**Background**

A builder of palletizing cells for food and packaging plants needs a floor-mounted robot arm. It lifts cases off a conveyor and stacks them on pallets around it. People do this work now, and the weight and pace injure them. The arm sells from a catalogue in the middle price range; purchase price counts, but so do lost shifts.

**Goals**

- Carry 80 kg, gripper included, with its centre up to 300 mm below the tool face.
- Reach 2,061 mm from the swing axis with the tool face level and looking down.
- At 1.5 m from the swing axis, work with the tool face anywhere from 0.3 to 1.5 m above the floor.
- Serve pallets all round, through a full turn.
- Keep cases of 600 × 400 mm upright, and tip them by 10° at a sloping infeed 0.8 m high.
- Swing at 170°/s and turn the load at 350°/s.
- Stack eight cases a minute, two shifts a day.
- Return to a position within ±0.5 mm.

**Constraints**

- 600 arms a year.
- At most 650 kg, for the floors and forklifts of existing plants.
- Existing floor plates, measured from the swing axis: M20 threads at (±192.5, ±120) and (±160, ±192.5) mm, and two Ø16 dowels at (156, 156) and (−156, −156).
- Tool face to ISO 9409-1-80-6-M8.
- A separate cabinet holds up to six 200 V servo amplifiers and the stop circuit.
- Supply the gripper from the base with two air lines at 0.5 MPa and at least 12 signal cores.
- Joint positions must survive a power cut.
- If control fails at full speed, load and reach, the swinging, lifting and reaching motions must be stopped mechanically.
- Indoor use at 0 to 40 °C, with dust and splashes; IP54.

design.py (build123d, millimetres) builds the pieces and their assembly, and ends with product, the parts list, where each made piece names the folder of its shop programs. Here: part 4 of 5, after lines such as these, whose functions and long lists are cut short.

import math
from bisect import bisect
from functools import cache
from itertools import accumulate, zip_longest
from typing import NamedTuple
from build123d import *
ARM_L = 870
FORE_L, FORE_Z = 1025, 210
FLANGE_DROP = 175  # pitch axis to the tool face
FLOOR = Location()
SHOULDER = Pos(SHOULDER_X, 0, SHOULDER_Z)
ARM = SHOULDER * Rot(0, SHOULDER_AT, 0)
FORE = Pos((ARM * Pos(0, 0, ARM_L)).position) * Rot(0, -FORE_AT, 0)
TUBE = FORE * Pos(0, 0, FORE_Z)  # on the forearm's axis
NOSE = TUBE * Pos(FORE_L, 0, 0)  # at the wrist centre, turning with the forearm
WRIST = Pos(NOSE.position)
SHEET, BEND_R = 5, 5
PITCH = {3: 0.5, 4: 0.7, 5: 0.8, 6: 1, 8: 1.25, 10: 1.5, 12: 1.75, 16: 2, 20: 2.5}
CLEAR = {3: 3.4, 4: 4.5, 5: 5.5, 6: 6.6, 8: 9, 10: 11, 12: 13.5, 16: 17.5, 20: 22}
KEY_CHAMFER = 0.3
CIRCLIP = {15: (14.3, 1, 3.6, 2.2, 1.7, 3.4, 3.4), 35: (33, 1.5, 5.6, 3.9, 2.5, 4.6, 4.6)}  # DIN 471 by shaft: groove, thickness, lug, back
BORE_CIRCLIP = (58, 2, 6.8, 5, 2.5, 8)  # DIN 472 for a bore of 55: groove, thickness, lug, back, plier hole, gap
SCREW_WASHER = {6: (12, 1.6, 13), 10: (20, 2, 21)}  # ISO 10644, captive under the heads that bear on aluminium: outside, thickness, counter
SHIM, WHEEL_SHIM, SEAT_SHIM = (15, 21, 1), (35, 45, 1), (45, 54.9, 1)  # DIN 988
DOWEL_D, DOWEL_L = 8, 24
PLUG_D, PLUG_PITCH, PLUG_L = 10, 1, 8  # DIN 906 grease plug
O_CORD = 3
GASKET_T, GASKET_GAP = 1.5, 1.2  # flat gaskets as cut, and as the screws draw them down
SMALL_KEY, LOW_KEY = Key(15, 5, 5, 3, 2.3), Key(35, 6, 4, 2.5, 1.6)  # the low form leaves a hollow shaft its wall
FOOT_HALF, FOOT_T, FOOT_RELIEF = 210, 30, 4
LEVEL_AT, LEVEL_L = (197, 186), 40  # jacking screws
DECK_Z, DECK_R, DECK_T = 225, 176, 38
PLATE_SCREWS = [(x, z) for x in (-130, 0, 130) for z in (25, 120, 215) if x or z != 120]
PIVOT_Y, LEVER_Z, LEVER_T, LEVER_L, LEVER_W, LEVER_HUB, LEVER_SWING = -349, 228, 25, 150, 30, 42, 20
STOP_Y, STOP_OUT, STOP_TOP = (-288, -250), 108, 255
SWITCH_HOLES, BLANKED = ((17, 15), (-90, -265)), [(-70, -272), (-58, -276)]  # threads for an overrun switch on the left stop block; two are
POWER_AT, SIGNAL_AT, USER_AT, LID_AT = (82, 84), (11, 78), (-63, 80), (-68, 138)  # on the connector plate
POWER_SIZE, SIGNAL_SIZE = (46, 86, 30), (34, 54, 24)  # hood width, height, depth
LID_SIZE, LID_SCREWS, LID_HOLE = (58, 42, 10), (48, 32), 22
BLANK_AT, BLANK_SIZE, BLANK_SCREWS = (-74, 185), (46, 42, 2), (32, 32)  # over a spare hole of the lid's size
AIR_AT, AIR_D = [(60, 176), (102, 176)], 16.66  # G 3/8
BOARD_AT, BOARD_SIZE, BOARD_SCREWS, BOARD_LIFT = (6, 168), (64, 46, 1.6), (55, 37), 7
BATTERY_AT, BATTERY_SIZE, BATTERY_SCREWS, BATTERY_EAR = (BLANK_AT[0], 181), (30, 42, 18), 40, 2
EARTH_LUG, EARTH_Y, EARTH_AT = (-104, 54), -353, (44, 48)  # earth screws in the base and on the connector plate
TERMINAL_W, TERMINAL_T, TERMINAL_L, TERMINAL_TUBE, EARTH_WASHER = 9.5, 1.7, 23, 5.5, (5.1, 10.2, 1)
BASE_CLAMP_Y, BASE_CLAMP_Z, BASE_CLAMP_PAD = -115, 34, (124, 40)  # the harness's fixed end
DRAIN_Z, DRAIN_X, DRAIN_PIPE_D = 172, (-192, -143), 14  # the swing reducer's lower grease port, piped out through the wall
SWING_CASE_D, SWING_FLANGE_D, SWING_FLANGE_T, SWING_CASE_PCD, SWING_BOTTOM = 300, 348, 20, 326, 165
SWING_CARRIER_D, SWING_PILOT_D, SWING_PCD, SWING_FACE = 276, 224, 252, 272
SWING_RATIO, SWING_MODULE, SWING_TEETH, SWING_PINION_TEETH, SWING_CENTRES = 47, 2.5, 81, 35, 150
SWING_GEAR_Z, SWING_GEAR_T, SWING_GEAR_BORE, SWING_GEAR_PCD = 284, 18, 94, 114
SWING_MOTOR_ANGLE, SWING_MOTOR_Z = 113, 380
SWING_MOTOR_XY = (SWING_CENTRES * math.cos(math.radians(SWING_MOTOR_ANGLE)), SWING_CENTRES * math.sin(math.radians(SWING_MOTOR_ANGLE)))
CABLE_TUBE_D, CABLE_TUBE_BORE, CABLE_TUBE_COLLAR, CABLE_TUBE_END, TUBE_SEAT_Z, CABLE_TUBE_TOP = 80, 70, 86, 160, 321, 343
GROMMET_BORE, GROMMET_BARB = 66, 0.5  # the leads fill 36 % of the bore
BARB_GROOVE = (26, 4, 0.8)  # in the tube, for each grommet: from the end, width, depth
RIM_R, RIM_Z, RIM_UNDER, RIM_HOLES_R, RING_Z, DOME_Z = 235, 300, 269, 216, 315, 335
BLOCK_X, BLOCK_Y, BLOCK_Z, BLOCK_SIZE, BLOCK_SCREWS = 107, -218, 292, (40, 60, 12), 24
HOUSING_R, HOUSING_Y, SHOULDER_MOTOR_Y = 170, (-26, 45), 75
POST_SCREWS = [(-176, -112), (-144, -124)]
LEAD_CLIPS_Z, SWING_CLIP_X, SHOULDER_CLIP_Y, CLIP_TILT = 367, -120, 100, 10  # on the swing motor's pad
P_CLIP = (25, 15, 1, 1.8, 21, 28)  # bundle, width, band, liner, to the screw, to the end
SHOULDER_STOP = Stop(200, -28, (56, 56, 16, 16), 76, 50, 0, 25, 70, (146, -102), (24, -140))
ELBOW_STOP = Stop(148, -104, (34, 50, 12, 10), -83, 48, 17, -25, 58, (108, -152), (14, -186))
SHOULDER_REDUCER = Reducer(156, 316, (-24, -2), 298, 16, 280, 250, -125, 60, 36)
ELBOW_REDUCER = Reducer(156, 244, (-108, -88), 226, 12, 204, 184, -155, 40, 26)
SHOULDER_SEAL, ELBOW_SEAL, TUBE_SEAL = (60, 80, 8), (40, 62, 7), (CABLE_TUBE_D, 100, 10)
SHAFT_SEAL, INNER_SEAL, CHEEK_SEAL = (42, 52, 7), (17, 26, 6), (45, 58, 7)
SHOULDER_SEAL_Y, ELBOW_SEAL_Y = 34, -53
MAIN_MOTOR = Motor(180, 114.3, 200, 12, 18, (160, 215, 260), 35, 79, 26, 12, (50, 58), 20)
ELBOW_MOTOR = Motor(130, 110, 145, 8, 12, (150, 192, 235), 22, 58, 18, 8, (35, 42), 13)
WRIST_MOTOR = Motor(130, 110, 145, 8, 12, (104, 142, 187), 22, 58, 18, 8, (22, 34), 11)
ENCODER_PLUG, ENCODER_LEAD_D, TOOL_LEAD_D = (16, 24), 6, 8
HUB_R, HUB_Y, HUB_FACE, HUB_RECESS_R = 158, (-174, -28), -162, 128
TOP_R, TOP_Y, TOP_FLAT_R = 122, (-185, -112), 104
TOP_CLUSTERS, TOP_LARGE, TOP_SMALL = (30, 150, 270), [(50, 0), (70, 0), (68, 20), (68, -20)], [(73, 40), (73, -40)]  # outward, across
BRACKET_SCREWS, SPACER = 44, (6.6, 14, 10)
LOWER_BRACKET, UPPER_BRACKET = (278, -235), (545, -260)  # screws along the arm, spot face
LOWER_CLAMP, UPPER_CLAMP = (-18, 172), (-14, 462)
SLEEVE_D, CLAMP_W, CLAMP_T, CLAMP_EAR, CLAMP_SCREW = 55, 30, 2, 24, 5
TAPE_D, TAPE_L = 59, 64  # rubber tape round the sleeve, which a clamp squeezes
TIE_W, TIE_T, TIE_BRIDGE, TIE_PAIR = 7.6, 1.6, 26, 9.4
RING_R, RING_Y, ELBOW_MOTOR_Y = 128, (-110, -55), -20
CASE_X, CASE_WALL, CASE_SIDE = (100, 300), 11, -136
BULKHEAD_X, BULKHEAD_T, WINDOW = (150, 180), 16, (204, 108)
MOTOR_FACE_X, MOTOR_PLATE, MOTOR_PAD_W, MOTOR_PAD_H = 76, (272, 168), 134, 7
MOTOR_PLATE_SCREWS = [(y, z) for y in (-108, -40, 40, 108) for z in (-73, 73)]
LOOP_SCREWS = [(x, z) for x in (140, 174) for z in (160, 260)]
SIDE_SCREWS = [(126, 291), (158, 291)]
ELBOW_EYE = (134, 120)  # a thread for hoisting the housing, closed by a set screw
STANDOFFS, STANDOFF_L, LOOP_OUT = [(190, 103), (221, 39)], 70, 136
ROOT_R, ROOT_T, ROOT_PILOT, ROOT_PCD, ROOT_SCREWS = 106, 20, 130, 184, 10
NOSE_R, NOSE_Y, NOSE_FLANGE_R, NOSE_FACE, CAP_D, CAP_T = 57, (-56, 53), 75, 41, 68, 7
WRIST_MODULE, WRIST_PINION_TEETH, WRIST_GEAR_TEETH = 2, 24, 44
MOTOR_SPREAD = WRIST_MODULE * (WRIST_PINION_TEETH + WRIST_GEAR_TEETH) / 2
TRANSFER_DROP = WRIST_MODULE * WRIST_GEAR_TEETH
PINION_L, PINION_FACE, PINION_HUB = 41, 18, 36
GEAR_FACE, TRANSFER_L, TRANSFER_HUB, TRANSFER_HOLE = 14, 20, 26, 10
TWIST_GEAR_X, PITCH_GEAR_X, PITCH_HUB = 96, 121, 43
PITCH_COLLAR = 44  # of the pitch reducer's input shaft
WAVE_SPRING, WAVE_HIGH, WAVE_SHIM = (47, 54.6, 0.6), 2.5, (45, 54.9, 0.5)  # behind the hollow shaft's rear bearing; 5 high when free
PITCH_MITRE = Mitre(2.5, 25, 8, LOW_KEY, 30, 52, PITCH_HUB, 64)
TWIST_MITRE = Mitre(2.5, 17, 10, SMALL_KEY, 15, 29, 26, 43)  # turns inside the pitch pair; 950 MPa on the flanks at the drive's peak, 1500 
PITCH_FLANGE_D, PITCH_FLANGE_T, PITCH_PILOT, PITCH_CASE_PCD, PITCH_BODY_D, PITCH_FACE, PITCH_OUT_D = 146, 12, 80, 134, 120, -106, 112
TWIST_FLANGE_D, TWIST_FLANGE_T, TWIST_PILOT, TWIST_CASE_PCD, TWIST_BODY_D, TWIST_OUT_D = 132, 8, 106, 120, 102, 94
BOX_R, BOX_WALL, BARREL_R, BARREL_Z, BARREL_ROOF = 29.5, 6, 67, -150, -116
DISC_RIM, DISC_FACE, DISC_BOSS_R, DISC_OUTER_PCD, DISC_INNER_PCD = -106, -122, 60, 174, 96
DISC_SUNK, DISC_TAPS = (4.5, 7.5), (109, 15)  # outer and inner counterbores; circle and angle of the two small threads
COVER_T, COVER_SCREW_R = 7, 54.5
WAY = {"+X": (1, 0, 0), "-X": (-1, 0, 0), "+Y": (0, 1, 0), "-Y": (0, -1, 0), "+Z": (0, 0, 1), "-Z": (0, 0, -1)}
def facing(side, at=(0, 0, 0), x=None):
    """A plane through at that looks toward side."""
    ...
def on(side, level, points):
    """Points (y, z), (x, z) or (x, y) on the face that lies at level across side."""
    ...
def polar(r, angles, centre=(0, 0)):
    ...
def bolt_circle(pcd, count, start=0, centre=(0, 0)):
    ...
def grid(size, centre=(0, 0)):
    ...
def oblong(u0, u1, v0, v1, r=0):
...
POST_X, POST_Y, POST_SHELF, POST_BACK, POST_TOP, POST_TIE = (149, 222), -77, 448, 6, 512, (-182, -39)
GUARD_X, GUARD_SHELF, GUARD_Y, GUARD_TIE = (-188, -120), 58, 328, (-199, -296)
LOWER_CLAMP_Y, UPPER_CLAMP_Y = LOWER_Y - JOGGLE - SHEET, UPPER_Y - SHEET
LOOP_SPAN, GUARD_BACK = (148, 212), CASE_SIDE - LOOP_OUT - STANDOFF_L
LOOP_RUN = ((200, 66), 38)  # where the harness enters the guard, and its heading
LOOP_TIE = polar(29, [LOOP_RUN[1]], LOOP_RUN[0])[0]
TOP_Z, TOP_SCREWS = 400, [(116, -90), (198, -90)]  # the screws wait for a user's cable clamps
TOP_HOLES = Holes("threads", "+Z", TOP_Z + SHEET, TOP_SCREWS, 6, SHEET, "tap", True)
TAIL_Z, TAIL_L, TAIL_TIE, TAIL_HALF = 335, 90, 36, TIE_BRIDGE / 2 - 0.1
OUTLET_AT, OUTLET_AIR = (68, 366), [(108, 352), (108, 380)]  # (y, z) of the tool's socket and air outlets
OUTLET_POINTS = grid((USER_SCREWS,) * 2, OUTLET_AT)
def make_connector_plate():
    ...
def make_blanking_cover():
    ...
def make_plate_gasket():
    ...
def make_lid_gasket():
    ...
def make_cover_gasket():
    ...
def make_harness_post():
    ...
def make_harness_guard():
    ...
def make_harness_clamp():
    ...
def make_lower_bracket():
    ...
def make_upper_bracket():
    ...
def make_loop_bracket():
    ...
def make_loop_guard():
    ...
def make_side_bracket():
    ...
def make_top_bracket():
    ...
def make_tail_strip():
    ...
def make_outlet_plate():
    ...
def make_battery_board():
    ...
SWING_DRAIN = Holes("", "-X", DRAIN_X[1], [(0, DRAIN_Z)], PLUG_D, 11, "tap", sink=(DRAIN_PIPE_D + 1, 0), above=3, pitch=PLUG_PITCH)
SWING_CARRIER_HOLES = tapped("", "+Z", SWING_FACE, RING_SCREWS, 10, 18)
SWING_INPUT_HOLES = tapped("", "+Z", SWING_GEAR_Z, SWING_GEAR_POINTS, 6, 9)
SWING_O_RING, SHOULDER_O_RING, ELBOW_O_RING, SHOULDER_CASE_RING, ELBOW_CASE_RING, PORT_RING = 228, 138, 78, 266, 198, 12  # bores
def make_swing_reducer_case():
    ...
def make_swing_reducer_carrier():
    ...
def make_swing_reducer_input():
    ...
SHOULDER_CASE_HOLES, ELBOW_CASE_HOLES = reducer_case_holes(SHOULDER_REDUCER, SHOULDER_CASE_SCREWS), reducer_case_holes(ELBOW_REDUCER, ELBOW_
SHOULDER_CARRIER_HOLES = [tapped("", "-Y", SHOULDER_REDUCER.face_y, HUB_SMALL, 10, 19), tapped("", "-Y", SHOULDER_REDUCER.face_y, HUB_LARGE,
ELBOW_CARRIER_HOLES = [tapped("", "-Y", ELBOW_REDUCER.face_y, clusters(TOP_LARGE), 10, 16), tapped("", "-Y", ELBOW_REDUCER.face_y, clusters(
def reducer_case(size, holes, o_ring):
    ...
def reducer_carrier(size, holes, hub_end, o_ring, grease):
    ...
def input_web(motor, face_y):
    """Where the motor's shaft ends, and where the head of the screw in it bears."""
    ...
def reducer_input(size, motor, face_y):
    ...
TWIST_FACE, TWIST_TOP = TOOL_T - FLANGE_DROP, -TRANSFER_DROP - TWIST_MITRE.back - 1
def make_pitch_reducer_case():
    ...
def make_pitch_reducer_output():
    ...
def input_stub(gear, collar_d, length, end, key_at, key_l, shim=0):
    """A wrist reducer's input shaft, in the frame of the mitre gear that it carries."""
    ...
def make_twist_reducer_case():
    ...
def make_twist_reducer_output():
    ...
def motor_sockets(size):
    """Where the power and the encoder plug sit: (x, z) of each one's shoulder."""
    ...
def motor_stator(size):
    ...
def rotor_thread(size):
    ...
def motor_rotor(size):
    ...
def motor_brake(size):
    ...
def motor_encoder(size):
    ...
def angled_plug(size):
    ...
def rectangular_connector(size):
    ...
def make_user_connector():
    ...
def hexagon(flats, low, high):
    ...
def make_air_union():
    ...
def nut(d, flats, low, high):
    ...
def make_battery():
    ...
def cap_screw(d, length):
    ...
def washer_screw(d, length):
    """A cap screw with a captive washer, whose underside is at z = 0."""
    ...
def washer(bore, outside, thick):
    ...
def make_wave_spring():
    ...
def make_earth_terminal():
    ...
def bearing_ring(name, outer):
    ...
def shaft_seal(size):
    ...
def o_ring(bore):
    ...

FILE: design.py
@cache
def circlip(shaft):
    groove, thick, lug, back, hole, wide, gap = CIRCLIP[shaft]
    inner, across = groove / 2, gap / 2 + wide / 2
    with BuildPart() as ring:
        with BuildSketch() as flat:
            with Locations((0, 0.2 * back)):
                Circle(inner + 0.8 * back)  # off centre: the ring thins towards its lugs
            with Locations((-across, -0.6 * inner), (across, -0.6 * inner)):
                Rectangle(wide, inner + lug, align=(Align.CENTER, Align.MAX))
            Circle(inner + lug, mode=Mode.INTERSECT)
            Circle(inner, mode=Mode.SUBTRACT)
            Rectangle(gap, inner + 2 * lug, align=(Align.CENTER, Align.MAX), mode=Mode.SUBTRACT)
            fillet(flat.vertices(), 0.15 * back)
            down = math.sqrt((inner + lug - hole) ** 2 - across**2)
            with Locations((-across, -down), (across, -down)):
                Circle(hole / 2, mode=Mode.SUBTRACT)
        extrude(amount=thick)
    return ring.part


def make_bore_circlip():
    groove, thick, lug, back, hole, gap = BORE_CIRCLIP
    outer, across = groove / 2, gap / 2 + hole
    with BuildPart() as ring:
        with BuildSketch():
            Circle(outer)
            with Locations((0, -0.2 * back)):
                Circle(outer - 0.8 * back, mode=Mode.SUBTRACT)  # off centre: the ring thins towards its lugs
            add(disc(groove) & outline(oblong(-across - hole, across + hole, -outer, 0)) - disc(groove - 2 * lug))
            Rectangle(gap, groove, align=(Align.CENTER, Align.MAX), mode=Mode.SUBTRACT)
            down = math.sqrt((outer - lug + hole) ** 2 - across**2)
            with Locations((-across, -down), (across, -down)):
                Circle(hole / 2, mode=Mode.SUBTRACT)
        extrude(amount=thick)
    return ring.part


def parallel_key(size, length, ends):
    with BuildPart() as key:
        with BuildSketch():
            ends(length, size.w)
        extrude(amount=size.h)
        chamfer(key.faces().sort_by(Axis.Z)[0].edges() + key.faces().sort_by(Axis.Z)[-1].edges(), KEY_CHAMFER)
    return key.part


def stop_pad(stop):
    d, high, thread, stud = stop.pad
    return turned([(0, -stud), (thread / 2, -stud), (thread / 2, 0), (d / 2, 0), (d / 2, high, 4), (0, high)])


DRAIN_L = DRAIN_X[1] - DRAIN_X[0]
DRAIN_PORT = Holes("grease port", "-X", DRAIN_X[0], [(0, DRAIN_Z)], PLUG_D, PLUG_L + 3, "tap", pitch=PLUG_PITCH)


def make_drain_pipe():
    with BuildPart() as pipe:
        add([rod(PLUG_D, -PLUG_L, 0), rod(DRAIN_PIPE_D, 0, DRAIN_L), hexagon(17, DRAIN_L - 7, DRAIN_L)])
        add([rod(6, -PLUG_L, DRAIN_L), rod(PLUG_D, DRAIN_L - DRAIN_PORT.depth, DRAIN_L)], mode=Mode.SUBTRACT)
    return pipe.part


CLIP_RISE = P_CLIP[0] / 2 + P_CLIP[3] + P_CLIP[2]  # of the bundle's axis over the face


def make_lead_clip():
    """A rubber-lined P-clip; its screw is at the origin and its loop toward -x."""
    d, w, t, _, reach, end = P_CLIP
    with BuildPart() as clip:
        with BuildSketch(Plane.XZ):
            with Locations((-reach, CLIP_RISE)):
                Circle(CLIP_RISE)
            add(outline(oblong(-reach, end - reach, 0, 2 * t)))
            with Locations((-reach, CLIP_RISE)):
                Circle(d / 2, mode=Mode.SUBTRACT)
        extrude(amount=w / 2, both=True)
        Cylinder(CLEAR[6] / 2, 4 * t, mode=Mode.SUBTRACT)
    return clip.part


@cache
def make_grease_plug():
    with BuildPart() as plug:
        add(rod(PLUG_D, -PLUG_L, 0))
        add(hexagon(5, -4, 0), mode=Mode.SUBTRACT)
    return plug.part


def make_end_cap():
    return turned([(0, -2), (CAP_D / 2 - 2.5, -2), (CAP_D / 2 - 2.5, -CAP_T), (CAP_D / 2, -CAP_T), (CAP_D / 2, 0, 1), (0, 0)])


def make_grommet():
    inner, r, barb = GROMMET_BORE / 2, CABLE_TUBE_BORE / 2 - 0.05, CABLE_TUBE_BORE / 2 + GROMMET_BARB
    catch, end = -BARB_GROOVE[0] - 0.1, -sum(BARB_GROOVE[:2]) - 1
    return turned([(inner, end, 1.2), (r - 0.4, end), (barb, catch - 0.8), (barb, catch), (r, catch), (r, 0), (CABLE_TUBE_D / 2, 0), (CABLE_TUBE_D / 2, 4, 1), (inner, 4, 5.5)])


def make_bracket_tie():
    """Drawn round the sleeve and the bridge of the bracket under it; the head is on +x."""
    r, under, half = SLEEVE_D / 2, -SLEEVE_D / 2 - SHEET, TIE_BRIDGE / 2
    leave = math.degrees(math.atan2(half, under) - math.acos(r / math.hypot(half, under)))
    with BuildPart() as tie:
        with BuildSketch() as loop:
            Circle(r)
            add(outline([(under, -half), *polar(r, (-leave, leave)), (under, half)]))
            inside = loop.face()
            offset(amount=TIE_T)
            add(inside, mode=Mode.SUBTRACT)
        extrude(amount=TIE_W / 2, both=True)
        with Locations((r + 4, 0, 0)):
            Box(7, 11, TIE_W + 1)
    return tie.part

# ================================================================ where everything sits
def at(frame, side, point=(0, 0, 0), x=None):
    return frame * facing(side, point, x).location


def spot(frame, *point):
    return (frame * Pos(*point)).position


def way(frame, direction):
    return [round(v, 6) for v in (spot(frame, *WAY.get(direction, direction)) - frame.position).normalized()]


OVER = Rot(180, 0, 0)  # end for end, the keyway staying on +x
SWING_GEAR_AT = Pos(0, 0, SWING_GEAR_Z)
SWING_PINION_AT, SWING_MESH = meshed(SWING_GEAR_AT, SWING_TEETH, Pos(*SWING_MOTOR_XY, SWING_GEAR_Z), SWING_PINION_TEETH, (*polar(SWING_GEAR_R, [SWING_MOTOR_ANGLE])[0], SWING_GEAR_Z))

# Twist train, from the reducer back to the motor
LARGE_R, SMALL_R, GEAR_R = PITCH_MITRE.module * PITCH_MITRE.teeth / 2, TWIST_MITRE.module * TWIST_MITRE.teeth / 2, TRANSFER_DROP / 2
PINION_X = (MOTOR_FACE_X + WRIST_MOTOR.collar_l, MOTOR_FACE_X + WRIST_MOTOR.collar_l + PINION_L)
TWIST_INPUT_AT = WRIST * Pos(0, 0, -TRANSFER_DROP)
LOWER_AT, LOWER_MESH = meshed(TWIST_INPUT_AT, TWIST_MITRE.teeth, at(TWIST_INPUT_AT, "-Y"), TWIST_MITRE.teeth, spot(TWIST_INPUT_AT, 0, SMALL_R, -SMALL_R))
UPPER_AT, TRANSFER_MESH = meshed(LOWER_AT, WRIST_GEAR_TEETH, at(WRIST, "-Y"), WRIST_GEAR_TEETH, spot(WRIST, 0, CROSS_GEAR_END, -GEAR_R))
TWIST_BEVEL_AT, TWIST_BEVEL_MESH = meshed(UPPER_AT, TWIST_MITRE.teeth, at(NOSE, "+X"), TWIST_MITRE.teeth, spot(NOSE, -SMALL_R, SMALL_R, 0))
INNER_AT = TWIST_BEVEL_AT * Pos(0, 0, -FORE_L)
TWIST_PINION_AT, TWIST_SPUR_MESH = meshed(INNER_AT, WRIST_GEAR_TEETH, at(TUBE, "+X", (PINION_X[0], MOTOR_SPREAD, 0)), WRIST_PINION_TEETH, spot(TUBE, TWIST_GEAR_X, GEAR_R, 0))
CROSS_AT = [UPPER_AT * OVER, LOWER_AT * OVER]
SLEEVES_AT = [at(WRIST, "+Y", (x, 0, z)) for x, z in CROSS_SHAFTS]

# Pitch train. Its gear stands tooth behind tooth with the twist train's, so that the pitch pinion slides in through both
PITCH_BEVEL_AT, HOLLOW_AT = TWIST_BEVEL_AT, INNER_AT
PITCH_WHEEL_AT, PITCH_BEVEL_MESH = meshed(PITCH_BEVEL_AT, PITCH_MITRE.teeth, at(NOSE, "+Y"), PITCH_MITRE.teeth, spot(NOSE, -LARGE_R, -LARGE_R, 0))
PITCH_PINION_AT, PITCH_SPUR_MESH = meshed(HOLLOW_AT, WRIST_GEAR_TEETH, at(TUBE, "-X", (PINION_X[1], -MOTOR_SPREAD, 0)), WRIST_PINION_TEETH, spot(TUBE, PITCH_GEAR_X, -GEAR_R, 0))

MOTORS = {  # size, the link that carries it, stator's place, rotor's place
    "swing": (MAIN_MOTOR, "head", at(FLOOR, "-Z", (*SWING_MOTOR_XY, SWING_MOTOR_Z), "-X"), SWING_PINION_AT * Pos(0, 0, SWING_MOTOR_Z - SWING_GEAR_Z) * OVER),
    "shoulder": (MAIN_MOTOR, "head", at(SHOULDER, "-Y", (0, SHOULDER_MOTOR_Y, 0), "-Z"), at(SHOULDER, "-Y", (0, SHOULDER_MOTOR_Y, 0))),
    "elbow": (ELBOW_MOTOR, "forearm", at(FORE, "-Y", (0, ELBOW_MOTOR_Y, 0), "-X"), at(FORE, "-Y", (0, ELBOW_MOTOR_Y, 0))),
    "pitch": (WRIST_MOTOR, "forearm", at(TUBE, "+X", (MOTOR_FACE_X, -MOTOR_SPREAD, 0), "+Z"), PITCH_PINION_AT * Pos(0, 0, PINION_X[1] - MOTOR_FACE_X) * OVER),
    "twist": (WRIST_MOTOR, "forearm", at(TUBE, "+X", (MOTOR_FACE_X, MOTOR_SPREAD, 0), "+Z"), TWIST_PINION_AT * Pos(0, 0, -WRIST_MOTOR.collar_l)),
}
PLUG_WAY = {"swing": "-Y", "shoulder": "-Y", "elbow": "-Y", "pitch": "-Z", "twist": "-Z"}  # where each motor's cables leave, in its own frame
PLUG_TURN = {("swing", 0): -90, ("shoulder", 0): -30}  # the thick leads' plugs are turned toward their clips


def plug_size(axis, k):
    """k: 0 for the power lead, 1 for the encoder's."""
    return (MOTORS[axis][0].plug, ENCODER_PLUG)[k]


def plug_places(k):
    return [at(stator, "+X", (motor_sockets(size)[k][0], 0, motor_sockets(size)[k][1]), PLUG_WAY[axis]) * Rot(0, 0, PLUG_TURN.get((axis, k), 0))
            for axis, (size, _, stator, _) in MOTORS.items()]


def motor_parts(part, *axes):
    return [MOTORS[axis][3 if part is motor_rotor else 2] * shape for shape in [part(MOTORS[axes[0]][0])] for axis in axes]


LID_Y = OUTSIDE_Y - GASKET_GAP
OUTLET_X = CASE_X[0]
WASHER_T = {8: 3, 12: 4}  # ISO 7094
BASE_CLAMP_AT = at(FLOOR, "+Z", (0, BASE_CLAMP_Y, BASE_CLAMP_Z))
LEAD_CLIPS = [at(FLOOR, holes.side, on(holes.side, holes.level, holes.points)[0], "-Z") * Rot(0, 0, tilt) for holes, tilt in zip(LEAD_CLIP_HOLES, (CLIP_TILT, -CLIP_TILT))]
WITH_WASHER = ("Elbow case screw", "Forearm screw", "Disc screw")
WHITE, BLACK, ZINC, DARK, BRIGHT = "#ecebe6 paint", "black paint", "zinc steel", "blackened steel", "bright steel"


def heads(frame, side, level, points):
    return [at(frame, side, p) for p in on(side, level, points)]

def motor_heads(*axes):
    return [place for axis in axes for size, _, stator, _ in [MOTORS[axis]] for place in heads(stator, "-Z", -size.flange_t, bolt_circle(size.pcd, 4, 45))]


def shaft_end(axis, beyond):
    size, _, _, rotor = MOTORS[axis]
    return rotor * Pos(0, 0, size.shaft_l + beyond)


EARTH_PLACES = [at(FLOOR, "-Y", (EARTH_LUG[0], EARTH_Y, EARTH_LUG[1])), at(FLOOR, "+Y", (EARTH_AT[0], PLATE_Y, EARTH_AT[1]), "+Z")]
# Screws go in with thread locker, and with thread sealant where their hole opens into grease or into the base; neither is drawn
SCREWS = {  # ISO 4762: thread, length, finish, body, places
    "Swing case screw": (12, 40, DARK, "base", heads(FLOOR, "+Z", DECK_Z + SWING_FLANGE_T, SWING_CASE_SCREWS)),
    "Jacking screw": (12, LEVEL_L, ZINC, "base", heads(FLOOR, "+Z", LEVEL_L + 1, LEVELLERS)),
    "Stop pin screw": (10, 50, ZINC, "base", heads(FLOOR, "+Z", LEVER_Z + PIN_TOP - 6, [(0, PIVOT_Y)])),
    "Blanking screw": (5, 8, WHITE, "base", heads(FLOOR, "+Z", STOP_TOP, BLANKED)),
    "Plate screw": (6, 16, ZINC, "base", heads(FLOOR, "-Y", OUTSIDE_Y, PLATE_SCREWS)),
    "Connector screw": (4, 10, ZINC, "base", heads(FLOOR, "-Y", OUTSIDE_Y - 5, POWER_POINTS + SIGNAL_POINTS)),
    "Socket screw": (4, 8, ZINC, "base", heads(FLOOR, "-Y", OUTSIDE_Y - 3, USER_POINTS)),
    "Lid screw": (4, 16, ZINC, "base", heads(FLOOR, "-Y", LID_Y - LID_SIZE[2], grid(LID_SCREWS, LID_AT))),
    "Blanking cover screw": (3, 6, ZINC, "base", heads(FLOOR, "-Y", OUTSIDE_Y - BLANK_SIZE[2], BLANK_POINTS)),
    "Battery screw": (4, 6, ZINC, "base", heads(FLOOR, "+Y", PLATE_Y + BATTERY_EAR, BATTERY_POINTS)),
    "Board screw": (3, 12, ZINC, "base", heads(FLOOR, "+Y", PLATE_Y + BOARD_LIFT + BOARD_SIZE[2], BOARD_POINTS)),
    "Earth screw": (5, 8, ZINC, "base", [place * Pos(0, 0, EARTH_WASHER[2] + TERMINAL_T) for place in EARTH_PLACES]),
    "Base clamp screw": (CLAMP_SCREW, 8, ZINC, "base", heads(FLOOR, "+Z", BASE_CLAMP_Z + CLAMP_T, clamp_points((0, BASE_CLAMP_Y)))),
    "Swing gear screw": (6, 20, DARK, "swing input", heads(FLOOR, "+Z", SWING_GEAR_Z + SWING_GEAR_T - 7, SWING_GEAR_POINTS)),
    "Swing pinion screw": (12, 25, DARK, "swing rotor", [shaft_end("swing", 1 + WASHER_T[12])]),
    "Head screw": (10, 60, WHITE, "head", heads(FLOOR, "+Z", RING_Z - 1, RING_SCREWS)),
    "Swing motor screw": (12, 35, DARK, "head", motor_heads("swing")),
    "Shoulder case screw": (10, 55, WHITE, "head", heads(SHOULDER, "+Y", HOUSING_Y[1] - 11, SHOULDER_CASE_SCREWS)),
    "Shoulder motor screw": (12, 35, DARK, "head", motor_heads("shoulder")),
    "Shoulder input screw": (12, 30, DARK, "shoulder rotor", [shaft_end("shoulder", 11)]),
    "Block screw": (8, 20, DARK, "head", heads(FLOOR, "-Y", BLOCK_Y - BLOCK_SIZE[2] + 5, BLOCK_POINTS)),
    "Post screw": (8, 20, DARK, "head", heads(FLOOR, "+Z", RIM_Z + 2 * SHEET, POST_SCREWS)),
    "Clip screw": (6, 10, ZINC, "head", [place * Pos(0, 0, 2 * P_CLIP[2]) for place in LEAD_CLIPS]),
    "Shoulder hub screw": (10, 45, WHITE, "lower arm", heads(ARM, "-Y", HUB_FACE + 11, HUB_SMALL)),
    "Large shoulder hub screw": (16, 45, WHITE, "lower arm", heads(ARM, "-Y", HUB_FACE + 17, HUB_LARGE)),
    "Elbow hub screw": (10, 35, WHITE, "lower arm", heads(ARM, "-Y", TOP_Y[0] + 11, clusters(TOP_LARGE, ARM_L))),
    "Small elbow hub screw": (8, 35, WHITE, "lower arm", heads(ARM, "-Y", TOP_Y[0] + 9, clusters(TOP_SMALL, ARM_L))),
    "Arm bracket screw": (6, 25, ZINC, "lower arm", [p for z, y in (LOWER_BRACKET, UPPER_BRACKET) for p in heads(ARM, "-Y", y - SPACER[2] - SHEET, [(-BRACKET_SCREWS, z), (BRACKET_SCREWS, z)])]),
    "Clamp screw": (CLAMP_SCREW, 8, ZINC, "lower arm", heads(ARM, "-Y", LOWER_CLAMP_Y - CLAMP_T, clamp_points(LOWER_CLAMP)) + heads(ARM, "-Y", UPPER_CLAMP_Y - CLAMP_T, clamp_points(UPPER_CLAMP))),
    "Elbow case screw": (10, 40, WHITE, "forearm", heads(FORE, "+Y", RING_Y[1] - ELBOW_CASE_SUNK, ELBOW_CASE_SCREWS)),
    "Elbow motor screw": (8, 25, DARK, "forearm", motor_heads("elbow")),
    "Elbow input screw": (8, 30, DARK, "elbow rotor", [shaft_end("elbow", 11)]),
    "Forearm screw": (10, 40, WHITE, "forearm", heads(TUBE, "+X", CASE_X[1] + ROOT_T, ROOT_POINTS)),
    "Motor plate screw": (8, 30, WHITE, "forearm", heads(TUBE, "-X", MOTOR_FACE_X + 9, MOTOR_PLATE_SCREWS)),
    "Wrist motor screw": (8, 25, DARK, "forearm", motor_heads("pitch", "twist")),
    "Pitch pinion screw": (8, 20, DARK, "pitch rotor", [shaft_end("pitch", 1 + WASHER_T[8])]),
    "Twist pinion screw": (8, 20, DARK, "twist rotor", [shaft_end("twist", 1 + WASHER_T[8])]),
    "Side bracket screw": (8, 16, DARK, "forearm", heads(FORE, "-Y", CASE_SIDE - SHEET, LOOP_SCREWS + SIDE_SCREWS)),
    "Standoff screw": (6, 12, DARK, "forearm", heads(FORE, "+Y", CASE_SIDE - LOOP_OUT + SHEET, STANDOFFS)),
    "Guard screw": (6, 12, DARK, "forearm", heads(FORE, "-Y", GUARD_BACK - SHEET, STANDOFFS)),
    "Rear bracket screw": (6, 12, ZINC, "forearm", heads(FORE, "-X", CASE_X[0] - SHEET, REAR_POINTS)),
    "Top bracket screw": (6, 8, WHITE, "forearm", heads(FORE, "+Z", TOP_HOLES.level, TOP_SCREWS)),
    "Outlet screw": (4, 8, ZINC, "forearm", heads(FORE, "+X", OUTLET_X + 3, OUTLET_POINTS)),
    "Pitch case screw": (6, 25, DARK, "forearm", heads(NOSE, "-Y", NOSE_Y[0] - PITCH_FLANGE_T, PITCH_CASE_SCREWS)),
    "Disc screw": (6, 20, WHITE, "wrist", heads(WRIST, "-Y", DISC_RIM + DISC_SUNK[0], DISC_OUTER) + heads(WRIST, "-Y", DISC_FACE + DISC_SUNK[1], DISC_INNER)),
    "Sleeve screw": (5, 12, DARK, "wrist", heads(WRIST, "+Y", SLEEVE_ENDS[1], SLEEVE_POINTS + LOWER_SLEEVE_POINTS)),
    "Cover screw": (5, 16, WHITE, "wrist", heads(WRIST, "+Y", COVER_Y + COVER_T - 1, COVER_POINTS)),
    "Twist case screw": (5, 16, WHITE, "wrist", heads(WRIST, "-Z", BARREL_Z - TWIST_FLANGE_T, TWIST_CASE_SCREWS)),
    "Flange screw": (6, 16, DARK, "flange", heads(WRIST, "-Z", 7 - FLANGE_DROP, TOOL_MOUNT)),
}
# Each grease chamber has a port at each end, with its gears or reducer between them: grease goes in at one while the other is open.
PORTS = [(link, port, place) for link, frame, ports in (("base", FLOOR, [DRAIN_PORT]), ("head", FLOOR, HEAD_PORTS), ("lower arm", ARM, ARM_PORTS), ("forearm", FORE, HOUSING_PORTS),
                                                        ("forearm", TUBE, [NOSE_PORT]), ("wrist", WRIST, [DISC_PORT, BARREL_PORT, COVER_PORT]))
         for port in ports for place in heads(frame, port.side, port.level - sum(WAY[port.side]), port.points)]


def screws(name):
    d, length, _, _, places = SCREWS[name]
    return [place * (washer_screw if name in WITH_WASHER else cap_screw)(d, length) for place in places]


def each(places, shape):
    return [place * shape for place in places]


def keys(places, size, length, ends=SlotOverall):
    return each([at(place, "+X", (size.shaft / 2 - size.in_shaft, 0, 0), "+Z") for place in places], parallel_key(size, length, ends))


def along(place, *heights):
    return [place * Pos(0, 0, z) for z in heights]


SHAFT_BEARINGS = along(HOLLOW_AT, BULKHEAD_X[0], FRONT_BEARING_X)
INNER_BEARINGS = along(INNER_AT, INNER_FACES[0], INNER_SHOULDERS[1])
CROSS_BEARINGS = [p for place in CROSS_AT for p in along(place, SLEEVE_ENDS[0], CROSS_SHOULDERS[1])]
CHEEK_BEARING = at(NOSE, "+Y", (0, CHEEK_FLOOR, 0))
SMALL_MITRES = [TWIST_BEVEL_AT, UPPER_AT, LOWER_AT, TWIST_INPUT_AT]
TRANSFER_GEARS = [*along(INNER_AT, TWIST_GEAR_X), *along(UPPER_AT, -CROSS_GEAR_END), *along(LOWER_AT, -CROSS_GEAR_END)]
# Shims are picked from the DIN 988 thicknesses to set each shaft's end play and the mitre gears' backlash; all are drawn 1 thick
SHIMS = along(INNER_AT, INNER_FACES[0] - SHIM[2], INNER_FACES[1]) + [p for place in CROSS_AT for p in along(place, TWIST_MITRE.back, SLEEVE_ENDS[1])]
SEAT_SHIMS = [at(TUBE, "+X", (x, 0, 0)) for x in (FRONT_FLOOR, FRONT_GROOVE - SEAT_SHIM[2])]
WHEEL_SHIMS = along(PITCH_WHEEL_AT, -PITCH_MITRE.back - WHEEL_SHIM[2], -PITCH_MITRE.front)

# ---------------------------------------------------------------- the harness: (body, point, heading) in each body's frame, from the base to the motors
FRAMES = {"base": FLOOR, "head": FLOOR, "lower arm": ARM, "forearm": FORE}
SLEEVE_R = SLEEVE_D / 2
BASE_RUN_Z = BASE_CLAMP_Z + SLEEVE_R + 0.2
SERVICE_AT, SERVICE_R = (POWER_AT[0], -232, 118), 66  # a full turn behind the connector plate lets that be drawn off and laid aside with all leads on
HALL_R, HALL_Z = 67, 56  # the loop round the base's hall that takes the swing's twist


def coil(plane, r, start, end, rise=0):
    """A run in the base that winds round the plane's z from start to end degrees, and moves rise along it."""
    count, sweep = math.ceil(abs(end - start) / 30), math.radians(end - start)
    turns = [(math.radians(start) + sweep * k / count, rise * k / count) for k in range(count + 1)]
    return [("base", tuple(plane.from_local_coords((r * math.cos(a), r * math.sin(a), z))), tuple(r * sweep * (plane.y_dir * math.cos(a) - plane.x_dir * math.sin(a)) + rise * plane.z_dir)) for a, z in turns]


SERVICE_LOOP = coil(facing("+X", SERVICE_AT), SERVICE_R, -90, 270, -SERVICE_AT[0])
HALL_TOP = CABLE_TUBE_END - 6 - HALL_R
TWIST_LOOP = [("base", (0, BASE_CLAMP_Y + 20, BASE_RUN_Z), (0, 1, 0)), ("base", (22, -42, HALL_Z + 2), (1, 1, -0.05)),
              *coil(facing("+Z", (44, 2 * HALL_R - 76, HALL_Z)), 76, -45, 90, 14), *coil(facing("+Z", (-HALL_R, HALL_R, HALL_TOP)), HALL_R, 90, 240),
              *coil(facing("-Y", (-HALL_R, 0, HALL_TOP + HALL_R)), HALL_R, -90, 0), ("head", (0, 0, DOME_Z + 12), (0, 0, 1))]
RISER = [*SERVICE_LOOP, ("base", (0, BASE_CLAMP_Y - TAPE_L / 2, BASE_RUN_Z), (0, 1, 0)), *TWIST_LOOP]
HEAD_RUN = [("head", (-104, -28, 458), (-1, -0.2, 0.8)), ("head", (*POST_TIE, POST_SHELF + SHEET + SLEEVE_R), (-1, 0, 0)),
            ("head", (-260, -70, 468), (-1, -0.7, -0.75)), ("head", (-278, -134, 392), (0.5, -1, -0.75)), ("head", (-264, -250, 380), (0.3, -1, 0.35)),  # under the lower arm when that lies back
            ("head", (*GUARD_TIE, RIM_Z + GUARD_SHELF + 2 * SHEET + SLEEVE_R), (1, 0, 0)), ("head", (-128, GUARD_TIE[1], 398), (1, 0, 0)), ("head", (-10, -256, 406), (1, 0.3, 0.2))]
ARM_RUN = [("lower arm", (-86, -248, -28), (1, -0.15, 0.3)), ("lower arm", (-13, -290, 68), (0.15, -0.15, 1)),  # a loop, long enough for the shoulder's whole range
           ("lower arm", (LOWER_CLAMP[0], LOWER_CLAMP_Y - SLEEVE_R - 0.2, LOWER_CLAMP[1]), (0, 0, 1)), ("lower arm", (4, -296, 320), (0, -0.05, 1)),
           ("lower arm", (UPPER_CLAMP[0], UPPER_CLAMP_Y - SLEEVE_R - 0.2, UPPER_CLAMP[1]), (0, 0, 1)),
           ("lower arm", (-76, -356, 612), (-0.6, -0.45, 0.7)), ("lower arm", (-122, -392, 742), (0.05, 0, 1)), ("lower arm", (-44, -360, 820), (1, 0.4, -0.05))]  # a loop, long enough for the elbow's whole range
GUARD_MID, LOOP_WAY = CASE_SIDE - LOOP_OUT - SLEEVE_R, on("+Y", 0, polar(1, [LOOP_RUN[1]]))[0]
FORE_RUN = [*(("forearm", (x, GUARD_MID, z), LOOP_WAY) for x, z in (*polar(-24, [LOOP_RUN[1]], LOOP_RUN[0]), LOOP_TIE)), ("forearm", (292, GUARD_MID + 2, 144), (0.68, 0.1, 0.72)), ("forearm", (322, -238, 230), (-0.1, 0.75, 0.7)),
            ("forearm", (272, -160, 334), (-0.75, 0.4, 0.5)), ("forearm", (196, -62, 368), (-0.65, 0.75, 0.03)), ("forearm", (104, 0, 365), (-1, 0.1, 0)),
            ("forearm", (TAIL_TIE, 0, TAIL_Z + SLEEVE_R), (-1, 0, 0)), ("forearm", (4, 0, TAIL_Z + SLEEVE_R - 2), (-1, 0, -0.2))]


def tie_place(link, point, heading, shift, up):
    ahead = Vector(heading)
    return FRAMES[link] * Plane(origin=point, z_dir=ahead, x_dir=ahead.cross(Vector(up)).cross(ahead)).location * Pos(0, 0, shift)


TIED = [(HEAD_RUN[1], "Harness post", "+Z"), (HEAD_RUN[5], "Harness guard", "+Z"), (FORE_RUN[7], "Tail strip", "+Z"), (FORE_RUN[1], "Loop bracket", "-Y")]
BRACKET_TIES = [(run[0], bracket, tie_place(*run, way * TIE_PAIR / 2, WAY[up])) for run, bracket, up in TIED for way in (-1, 1)]
SLEEVE_TIES = [HEAD_RUN[2], HEAD_RUN[3], FORE_RUN[3], FORE_RUN[4]]
TAPES = [(("base", (0, BASE_CLAMP_Y, BASE_RUN_Z), (0, 1, 0)), TAPE_D, TAPE_L), (ARM_RUN[2], TAPE_D, TAPE_L), (ARM_RUN[4], TAPE_D, TAPE_L),
         (HEAD_RUN[1], SLEEVE_D + 1, TAPE_L), (HEAD_RUN[6], SLEEVE_D + 1, TAPE_L), (FORE_RUN[0], SLEEVE_D + 1, TAPE_L / 2)]

if __name__ == "__main__":
    main_axes, wrist_axes = ("swing", "shoulder"), ("pitch", "twist")
    outside, inside = (lambda points: heads(FLOOR, "-Y", OUTSIDE_Y, points)), (lambda points: heads(FLOOR, "+Y", PLATE_Y, points))
    unions = outside(AIR_AT) + heads(FORE, "+X", OUTLET_X, OUTLET_AIR)
    assembly = Compound(children=[
        FLOOR * make_base(),  # Base-1
        *each(heads(FLOOR, "+Z", FOOT_T - 1, LEVELLERS), nut(12, 18, 0, 6)),  # Jacking nut
        Pos(0, PIVOT_Y, LEVER_Z) * Rot(0, 0, -LEVER_SWING) * make_stop_lever(),  # Stop lever-1
        Pos(0, PIVOT_Y, LEVER_Z) * make_stop_pin(),  # Stop pin-1
        FLOOR * make_plate_gasket(),  # Plate gasket-1
        FLOOR * make_connector_plate(),  # Connector plate-1
        outside([POWER_AT])[0] * rectangular_connector(POWER_SIZE),  # Power connector-1
        outside([SIGNAL_AT])[0] * rectangular_connector(SIGNAL_SIZE),  # Encoder connector-1
        *each(outside([USER_AT]) + heads(FORE, "+X", OUTLET_X, [OUTLET_AT]), make_user_connector()),  # User connector
        FLOOR * make_blanking_cover(),  # Blanking cover-1
        FLOOR * make_lid_gasket(),  # Lid gasket-1
        heads(FLOOR, "-Y", LID_Y, [LID_AT])[0] * make_fieldbus_lid(),  # Fieldbus lid-1
        *each(EARTH_PLACES, washer(*EARTH_WASHER)),  # Earth washer
        *each([place * Pos(0, 0, EARTH_WASHER[2]) for place in EARTH_PLACES], make_earth_terminal()),  # Earth terminal
        *each(unions, make_air_union()),  # Air union
        *each(unions, nut(AIR_D, 21, -SHEET - 6, -SHEET)),  # Air union nut
        inside([BATTERY_AT])[0] * make_battery(),  # Encoder battery-1
        *each(inside(BOARD_POINTS), washer(3.2, 6, BOARD_LIFT)),  # Board spacer
        inside([BOARD_AT])[0] * Pos(0, 0, BOARD_LIFT) * make_battery_board(),  # Battery board-1
        # swing
        FLOOR * make_swing_reducer_case(),  # Swing reducer case-1
        FLOOR * make_swing_reducer_carrier(),  # Swing reducer carrier-1
        FLOOR * make_swing_reducer_input(),  # Swing reducer input-1
        at(FLOOR, "-X", (DRAIN_X[1], 0, DRAIN_Z)) * make_drain_pipe(),  # Drain pipe-1
        Pos(0, 0, SWING_BOTTOM) * shaft_seal(TUBE_SEAL),  # Cable tube seal-1
        Pos(0, 0, SWING_FACE - 0.3 * O_CORD) * o_ring(SWING_O_RING),  # Swing O-ring-1
        SWING_GEAR_AT * make_swing_gear(),  # Swing gear-1
        SWING_PINION_AT * make_swing_pinion(),  # Swing pinion-1
        shaft_end("swing", 1) * washer(13.5, 44, WASHER_T[12]),  # Swing pinion washer-1
        FLOOR * make_turning_head(),  # Turning head-1
        FLOOR * make_cable_tube(),  # Cable tube-1
        *each([Pos(0, 0, CABLE_TUBE_TOP), Pos(0, 0, CABLE_TUBE_END) * OVER], make_grommet()),  # Cable grommet
        *each(LEAD_CLIPS, make_lead_clip()),  # Lead clip
        *each(SHOULDER_PADS, stop_pad(SHOULDER_STOP)),  # Stop pad
        *each(heads(FLOOR, "-Y", BLOCK_Y, [(-BLOCK_X, BLOCK_Z), (BLOCK_X, BLOCK_Z)]), make_rim_block()),  # Rim block
        FLOOR * make_harness_post(),  # Harness post-1
        FLOOR * make_harness_guard(),  # Harness guard-1
        # motors
        *motor_parts(motor_stator, *main_axes),  # Main motor stator
        *motor_parts(motor_rotor, *main_axes),  # Main motor rotor
        *motor_parts(motor_brake, *main_axes),  # Main motor brake
        *motor_parts(motor_encoder, *main_axes),  # Main motor encoder
        *motor_parts(motor_stator, "elbow"),  # Elbow motor stator
        *motor_parts(motor_rotor, "elbow"),  # Elbow motor rotor
        *motor_parts(motor_brake, "elbow"),  # Elbow motor brake
        *motor_parts(motor_encoder, "elbow"),  # Elbow motor encoder
        *motor_parts(motor_stator, *wrist_axes),  # Wrist motor stator
        *motor_parts(motor_rotor, *wrist_axes),  # Wrist motor rotor
        *motor_parts(motor_brake, *wrist_axes),  # Wrist motor brake
        *motor_parts(motor_encoder, *wrist_axes),  # Wrist motor encoder
        *each(plug_places(0)[:2], angled_plug(MAIN_MOTOR.plug)),  # Main power plug
        plug_places(0)[2] * angled_plug(ELBOW_MOTOR.plug),  # Elbow power plug-1
        *each(plug_places(0)[3:], angled_plug(WRIST_MOTOR.plug)),  # Power plug
        *each(plug_places(1), angled_plug(ENCODER_PLUG)),  # Encoder plug
        # shoulder and lower arm
        SHOULDER * reducer_case(SHOULDER_REDUCER, SHOULDER_CASE_HOLES, SHOULDER_CASE_RING),  # Shoulder reducer case-1
        at(SHOULDER, "+Y", (0, SHOULDER_REDUCER.flange_y[1] - 0.3 * O_CORD, 0)) * o_ring(SHOULDER_CASE_RING),  # Shoulder case O-ring-1
        ARM * reducer_carrier(SHOULDER_REDUCER, SHOULDER_CARRIER_HOLES, input_web(MAIN_MOTOR, SHOULDER_MOTOR_Y)[1] - 2, SHOULDER_O_RING, SHOULDER_GREASE),  # Shoulder reducer carrier-1
        SHOULDER * reducer_input(SHOULDER_REDUCER, MAIN_MOTOR, SHOULDER_MOTOR_Y),  # Shoulder reducer input gear-1
        at(SHOULDER, "-Y", (0, SHOULDER_SEAL_Y + SHOULDER_SEAL[2], 0)) * shaft_seal(SHOULDER_SEAL),  # Shoulder seal-1
        at(ARM, "+Y", (0, SHOULDER_REDUCER.face_y + 0.3 * O_CORD, 0)) * o_ring(SHOULDER_O_RING),  # Shoulder O-ring-1
        ARM * make_lower_arm(),  # Lower arm-1

        *each([ARM * place for place in ELBOW_PADS], stop_pad(ELBOW_STOP)),  # Elbow stop pad
        *each([p for z, y in (LOWER_BRACKET, UPPER_BRACKET) for p in heads(ARM, "-Y", y, [(-BRACKET_SCREWS, z), (BRACKET_SCREWS, z)])], washer(*SPACER)),  # Bracket spacer
        ARM * make_lower_bracket(),  # Lower bracket-1
        ARM * make_upper_bracket(),  # Upper bracket-1
        *each(heads(ARM, "-Y", LOWER_CLAMP_Y, [LOWER_CLAMP]) + heads(ARM, "-Y", UPPER_CLAMP_Y, [UPPER_CLAMP]) + [BASE_CLAMP_AT], make_harness_clamp()),  # Harness clamp
        # elbow
        FORE * reducer_case(ELBOW_REDUCER, ELBOW_CASE_HOLES, ELBOW_CASE_RING),  # Elbow reducer case-1
        at(FORE, "+Y", (0, ELBOW_REDUCER.flange_y[1] - 0.3 * O_CORD, 0)) * o_ring(ELBOW_CASE_RING),  # Elbow case O-ring-1
        ARM * Pos(ELBOW_CENTRE) * reducer_carrier(ELBOW_REDUCER, ELBOW_CARRIER_HOLES, input_web(ELBOW_MOTOR, ELBOW_MOTOR_Y)[1] - 2, ELBOW_O_RING, ELBOW_GREASE),  # Elbow reducer carrier-1
        FORE * reducer_input(ELBOW_REDUCER, ELBOW_MOTOR, ELBOW_MOTOR_Y),  # Elbow reducer input gear-1
        at(FORE, "-Y", (0, ELBOW_SEAL_Y + ELBOW_SEAL[2], 0)) * shaft_seal(ELBOW_SEAL),  # Elbow seal-1
        at(ARM, "+Y", (0, ELBOW_REDUCER.face_y + 0.3 * O_CORD, ARM_L)) * o_ring(ELBOW_O_RING),  # Elbow O-ring-1
        heads(ARM, "+Y", ELBOW_REDUCER.face_y + 0.3 * O_CORD, ARM_PORTS[1].points)[0] * o_ring(PORT_RING),  # Grease port O-ring-1
        FORE * make_elbow_housing(),  # Elbow housing-1
        heads(FORE, "-Y", CASE_SIDE, [ELBOW_EYE])[0] * make_grease_plug(),  # Eye plug-1
        TUBE * Pos(MOTOR_FACE_X, 0, 0) * make_motor_plate(),  # Motor plate-1
        *each(heads(TUBE, "+X", CASE_X[0] - DOWEL_L / 2, PLATE_DOWELS) + heads(TUBE, "+X", CASE_X[1] - DOWEL_L / 2, ROOT_DOWEL), rod(DOWEL_D, 0, DOWEL_L)),  # Dowel
        FORE * make_loop_bracket(),  # Loop bracket-1
        *each(heads(FORE, "-Y", CASE_SIDE - LOOP_OUT, STANDOFFS), nut(6, 10, 0, STANDOFF_L)),  # Guard standoff
        FORE * make_loop_guard(),  # Loop guard-1
        FORE * make_side_bracket(),  # Side bracket-1
        FORE * make_top_bracket(),  # Top bracket-1
        FORE * make_tail_strip(),  # Tail strip-1
        FORE * make_outlet_plate(),  # Outlet plate-1
        # forearm and wrist trains
        TUBE * make_forearm(),  # Forearm-1
        at(NOSE, "+X", (NOSE_FACE, 0, 0)) * make_end_cap(),  # Nose cap-1
        *each([PITCH_PINION_AT, TWIST_PINION_AT], make_wrist_pinion()),  # Wrist pinion
        *each([shaft_end(axis, 1) for axis in wrist_axes], washer(9, 28, WASHER_T[8])),  # Wrist pinion washer
        HOLLOW_AT * make_hollow_shaft(),  # Hollow shaft-1
        HOLLOW_AT * Pos(0, 0, PITCH_GEAR_X) * make_pitch_gear(),  # Pitch gear-1
        *each([PITCH_BEVEL_AT, PITCH_WHEEL_AT], make_pitch_mitre()),  # Pitch mitre gear
        *keys(along(HOLLOW_AT, *(key.middle for key in HOLLOW_KEYS)) + along(PITCH_WHEEL_AT, -PITCH_KEY_AT), LOW_KEY, PITCH_KEY_L),  # Pitch key
        *each(along(HOLLOW_AT, PITCH_GEAR_X - CIRCLIP[LOW_KEY.shaft][1], FORE_L - PITCH_MITRE.front) + along(WHEEL_SHIMS[1], WHEEL_SHIM[2]), circlip(LOW_KEY.shaft)),  # Large circlip
        *each(WHEEL_SHIMS, washer(*WHEEL_SHIM)),  # Wheel shim
        *each(SEAT_SHIMS, washer(*SEAT_SHIM)),  # Seat shim
        at(TUBE, "+X", (FRONT_GROOVE, 0, 0)) * make_bore_circlip(),  # Bore circlip-1
        *each(SHAFT_BEARINGS, bearing_ring("6907", False)),  # Shaft bearing inner ring
        *each(SHAFT_BEARINGS, bearing_ring("6907", True)),  # Shaft bearing outer ring
        at(TUBE, "-X", (SHAFT_FLOOR - WAVE_SHIM[2], 0, 0)) * make_wave_spring(),  # Wave spring-1
        at(TUBE, "-X", (SHAFT_FLOOR, 0, 0)) * washer(*WAVE_SHIM),  # Wave spring shim-1
        *each([at(TUBE, "-X", (BULKHEAD_X[1] - 4, 0, 0)), at(TUBE, "+X", (FRONT_SEAL_X, 0, 0))], shaft_seal(SHAFT_SEAL)),  # Hollow shaft seal
        *each([at(HOLLOW_AT, side, (0, 0, z)) for side, z in zip(("-Z", "+Z"), INNER_SEALS)], shaft_seal(INNER_SEAL)),  # Inner shaft seal
        INNER_AT * make_inner_shaft(),  # Inner shaft-1
        *each(INNER_BEARINGS, bearing_ring("6902", False)),  # Small bearing inner ring
        *each(INNER_BEARINGS, bearing_ring("6902", True)),  # Small bearing outer ring
        *each(CROSS_AT, make_cross_shaft()),  # Cross shaft
        *each(SLEEVES_AT, make_bearing_sleeve()),  # Bearing sleeve
        *each(CROSS_BEARINGS, bearing_ring("6002", False)),  # Cross bearing inner ring
        *each(CROSS_BEARINGS, bearing_ring("6002", True)),  # Cross bearing outer ring
        *each(SHIMS, washer(*SHIM)),  # Shim
        *each(SMALL_MITRES, make_twist_mitre()),  # Twist mitre gear
        *keys([place * Pos(0, 0, -MITRE_KEY_AT) for place in SMALL_MITRES], SMALL_KEY, MITRE_KEY_L, Rectangle),  # Mitre key
        *each([place * Pos(0, 0, -TWIST_MITRE.front) for place in SMALL_MITRES], circlip(SMALL_D)),  # Mitre circlip
        *each(TRANSFER_GEARS, make_transfer_gear()),  # Transfer gear
        *keys([place * Pos(0, 0, TRANSFER_L / 2) for place in TRANSFER_GEARS], SMALL_KEY, TRANSFER_KEY_L),  # Transfer key
        *each([place * Pos(0, 0, -CIRCLIP[SMALL_D][1]) for place in TRANSFER_GEARS], circlip(SMALL_D)),  # Transfer circlip
        # wrist
        NOSE * make_pitch_reducer_case(),  # Pitch reducer case-1
        WRIST * make_pitch_reducer_output(),  # Pitch reducer output-1
        PITCH_WHEEL_AT * input_stub(PITCH_MITRE, PITCH_COLLAR, -PITCH_FACE - 10.1, PITCH_STUB, PITCH_KEY_AT, PITCH_KEY_L, WHEEL_SHIM[2]),  # Pitch reducer input-1
        CHEEK_BEARING * bearing_ring("6809", False),  # Cheek bearing inner ring-1
        CHEEK_BEARING * bearing_ring("6809", True),  # Cheek bearing outer ring-1
        at(NOSE, "-Y", (0, NOSE_Y[1], 0)) * shaft_seal(CHEEK_SEAL),  # Cheek seal-1
        WRIST * make_wrist_body(),  # Wrist body-1
        WRIST * make_side_disc(),  # Side disc-1
        WRIST * make_cover_gasket(),  # Cover gasket-1
        WRIST * make_side_cover(),  # Side cover-1
        WRIST * make_twist_reducer_case(),  # Twist reducer case-1
        WRIST * make_twist_reducer_output(),  # Twist reducer output-1
        TWIST_INPUT_AT * input_stub(TWIST_MITRE, 20, -TWIST_FACE - TRANSFER_DROP - 8.1, STUB, MITRE_SEAT_AT, MITRE_SEAT_L),  # Twist reducer input-1
        WRIST * Pos(0, 0, -FLANGE_DROP) * make_tool_flange(),  # Tool flange-1
        # plugs, ties and screws
        *each([place for *_, place in PORTS], make_grease_plug()),  # Grease plug
        *each([tie[2] for tie in BRACKET_TIES], make_bracket_tie()),  # Bracket tie
        *screws("Swing case screw"),  # Swing case screw
        *screws("Jacking screw"),  # Jacking screw
        *screws("Stop pin screw"),  # Stop pin screw
        *screws("Blanking screw"),  # Blanking screw
        *screws("Plate screw"),  # Plate screw
        *screws("Connector screw"),  # Connector screw
        *screws("Socket screw"),  # Socket screw
        *screws("Lid screw"),  # Lid screw
        *screws("Blanking cover screw"),  # Blanking cover screw
        *screws("Battery screw"),  # Battery screw
        *screws("Board screw"),  # Board screw
        *screws("Earth screw"),  # Earth screw
        *screws("Base clamp screw"),  # Base clamp screw
        *screws("Swing gear screw"),  # Swing gear screw
        *screws("Swing pinion screw"),  # Swing pinion screw
        *screws("Head screw"),  # Head screw
        *screws("Swing motor screw"),  # Swing motor screw
        *screws("Shoulder case screw"),  # Shoulder case screw
        *screws("Shoulder motor screw"),  # Shoulder motor screw
        *screws("Shoulder input screw"),  # Shoulder input screw
        *screws("Block screw"),  # Block screw
        *screws("Post screw"),  # Post screw
        *screws("Clip screw"),  # Clip screw
        *screws("Shoulder hub screw"),  # Shoulder hub screw
        *screws("Large shoulder hub screw"),  # Large shoulder hub screw
        *screws("Elbow hub screw"),  # Elbow hub screw
        *screws("Small elbow hub screw"),  # Small elbow hub screw
        *screws("Arm bracket screw"),  # Arm bracket screw
        *screws("Clamp screw"),  # Clamp screw
        *screws("Elbow case screw"),  # Elbow case screw
        *screws("Elbow motor screw"),  # Elbow motor screw
        *screws("Elbow input screw"),  # Elbow input screw
        *screws("Forearm screw"),  # Forearm screw
        *screws("Motor plate screw"),  # Motor plate screw
        *screws("Wrist motor screw"),  # Wrist motor screw
        *screws("Pitch pinion screw"),  # Pitch pinion screw
        *screws("Twist pinion screw"),  # Twist pinion screw
        *screws("Side bracket screw"),  # Side bracket screw
        *screws("Standoff screw"),  # Standoff screw
        *screws("Guard screw"),  # Guard screw
        *screws("Rear bracket screw"),  # Rear bracket screw
        *screws("Top bracket screw"),  # Top bracket screw
        *screws("Outlet screw"),  # Outlet screw
        *screws("Pitch case screw"),  # Pitch case screw
        *screws("Disc screw"),  # Disc screw
        *screws("Sleeve screw"),  # Sleeve screw
        *screws("Cover screw"),  # Cover screw
        *screws("Twist case screw"),  # Twist case screw
        *screws("Flange screw"),  # Flange screw
    ])

    # ============================================================ the product
    def copies(name, *numbers):
        return [f"{name}-{k}" for k in numbers or range(1, len(SCREWS[name][4]) + 1 if name in SCREWS else 2)]

    def named(*items):
        """Copies from "Name" (the only one, or all of a screw) and ("Name", 1, 2, ...)."""
        return [copy for item in items for copy in (copies(item) if isinstance(item, str) else copies(*item))]

    def made(folder, material, finish, **more):
        return {"folder": folder, "material": material, "finish": finish, **more}

    def bought(what, material, finish, grams=None, **more):
        return {"bought": what, "material": material, "finish": finish, **({"grams": grams} if grams else {}), **more}

    def thread(male, d, pitch, start, end):
        return [{"male": male, "d": d, "pitch": pitch, "from": list(start), "to": list(end)}]

    def motor_pieces(name, size, what, grams):
        sockets = [thread(True, plug[0], 1.27, (x, 0, z), (x + 12, 0, z)) for plug, (x, z) in zip((size.plug, ENCODER_PLUG), motor_sockets(size))]
        return {f"{name} motor stator": bought(what, "steel C45", BLACK, grams[0], threads=sockets[0]), f"{name} motor rotor": bought(what, "steel C45", BRIGHT, grams[1], threads=rotor_thread(size).threads()),
                f"{name} motor brake": bought(what, "steel C45", BLACK, grams[2]), f"{name} motor encoder": bought(what, "aluminium A380", BLACK, grams[3], threads=sockets[1])}

    def reducer_pieces(name, what, *parts):
        return {f"{name} reducer {part}": bought(what, "bearing steel 100Cr6", finish, grams, **({"threads": [t for group in holes for t in group.threads()]} if holes else {})) for part, finish, grams, holes in parts}

    def seal(size, grams, rubber="NBR"):
        return bought("rotary shaft seal %d x %d x %d, type A, " % size + rubber, f"rubber {rubber}", "black rubber", grams)

    def buffer(stop, joules, kilonewtons, grams):
        _, _, d, stud = stop.pad
        return bought("single-use crash damper %d x %d of co-polyester elastomer, with one stud M%d x %d, " % stop.pad + f"{joules} J and {kilonewtons} kN at half its height", "TPE", "#e6e1d0 plastic", grams,
                      threads=thread(True, d, PITCH[d], (0, 0, 0), (0, 0, -stud)))

    def motor_plug(what, size, grams):
        return bought(what, "aluminium A380", BLACK, grams, threads=thread(False, size[0], 1.27, (0, 0, 0), (0, 0, 12)))

    def screw_piece(name, d, length, finish):
        if name not in WITH_WASHER:
            return {"bought": f"ISO4762 M{d}x{length}", "finish": finish}
        return bought(f"socket cap screw M{d} x {length}, 12.9, with captive hardened washer ISO 10644", SHAFT_STEEL, finish, threads=thread(True, d, PITCH[d], (0, 0, 0), (0, 0, SCREW_WASHER[d][1] - length)))

    # The aluminium castings are of A356 in its usual temper T6, with a yield of 210 MPa
    DUCTILE, LIGHT, STEEL, GEAR_STEEL, SHAFT_STEEL = "ductile iron", "aluminium A356", "mild steel S235", "case-hardening steel 16MnCr5", "alloy steel 42CrMo4"
    pieces = {
        "Base": made("base", DUCTILE, WHITE), "Turning head": made("turning_head", DUCTILE, WHITE), "Lower arm": made("lower_arm", DUCTILE, WHITE),
        **{name: made(name.lower().replace(" ", "_"), LIGHT, WHITE) for name in ("Elbow housing", "Motor plate", "Forearm", "Wrist body", "Side disc", "Side cover")},
        **{name: made(name.lower().replace(" ", "_"), GEAR_STEEL, BRIGHT) for name in ("Wrist pinion", "Pitch gear", "Transfer gear", "Pitch mitre gear", "Twist mitre gear")},
        **{name: made(name.lower().replace(" ", "_"), SHAFT_STEEL, BRIGHT) for name in ("Swing gear", "Swing pinion", "Hollow shaft", "Inner shaft", "Cross shaft")},
        **{name: made(name.lower().replace(" ", "_"), STEEL, BLACK) for name in ("Harness post", "Harness guard", "Lower bracket", "Upper bracket", "Loop bracket", "Loop guard", "Side bracket", "Tail strip", "Outlet plate")},
        "Top bracket": made("top_bracket", STEEL, WHITE), "Harness clamp": made("harness_clamp", STEEL, ZINC),
        "Connector plate": made("connector_plate", STEEL, "#6e6e68 paint"), "Blanking cover": made("blanking_cover", STEEL, "#6e6e68 paint"),
        "Fieldbus lid": made("fieldbus_lid", "aluminium 6061-T6", BLACK),
        **{f"{name} gasket": made(f"{name.lower()}_gasket", "rubber NBR", "black rubber") for name in ("Plate", "Lid", "Cover")},
        "Bearing sleeve": made("bearing_sleeve", "steel C45", BRIGHT), "Cable tube": made("cable_tube", "steel C45", BRIGHT), "Stop pin": made("stop_pin", "steel C45", ZINC),
        "Stop lever": made("stop_lever", "structural steel S355", "#a8926c paint"), "Rim block": made("rim_block", STEEL, "#3a241c paint"),
        "Tool flange": made("tool_flange", "steel C45", "brass"),
        "Battery board": made("battery_board", "FR4", "green plastic"),
        **motor_pieces("Main", MAIN_MOTOR, "AC servo motor 200 V 4.4 kW at 1500 rpm, 28.4 N m at 40 A, 71 N m peak, wound for 4500 rpm, 180 flange, with shaft seal, 24 V brake of 72 N m and absolute encoder", (12500, 5000, 4200, 800)),
        **motor_pieces("Elbow", ELBOW_MOTOR, "AC servo motor 200 V 3 kW at 2500 rpm, 11.5 N m at 17 A, 28.7 N m peak, wound for 4500 rpm, 130 flange, with shaft seal, 24 V brake of 20 N m and absolute encoder", (7600, 2800, 2000, 600)),
        **motor_pieces("Wrist", WRIST_MOTOR, "AC servo motor 200 V 0.85 kW at 1500 rpm, 5.4 N m at 7.5 A, 14 N m peak, wound for 4500 rpm, 130 flange, with shaft seal, 24 V brake of 12 N m and absolute encoder", (4300, 1700, 1500, 500)),
        **reducer_pieces("Swing", f"hollow cycloidal reducer with main bearings, {SWING_RATIO} to 1, 2450 N m",
                         ("case", DARK, 15600, [SWING_DRAIN]), ("carrier", BRIGHT, 36000, [SWING_CARRIER_HOLES]), ("input", BRIGHT, 3400, [SWING_INPUT_HOLES])),
        **reducer_pieces("Shoulder", f"cycloidal reducer with main bearings, {SHOULDER_REDUCER.ratio} to 1, 3724 N m",
                         ("case", DARK, 12500, [SHOULDER_CASE_HOLES]), ("carrier", BRIGHT, 31500, SHOULDER_CARRIER_HOLES), ("input gear", BRIGHT, 1500, [])),
        **reducer_pieces("Elbow", f"cycloidal reducer with main bearings, {ELBOW_REDUCER.ratio} to 1, 1600 N m",
                         ("case", DARK, 6600, [ELBOW_CASE_HOLES]), ("carrier", BRIGHT, 14500, ELBOW_CARRIER_HOLES), ("input gear", BRIGHT, 520, [])),
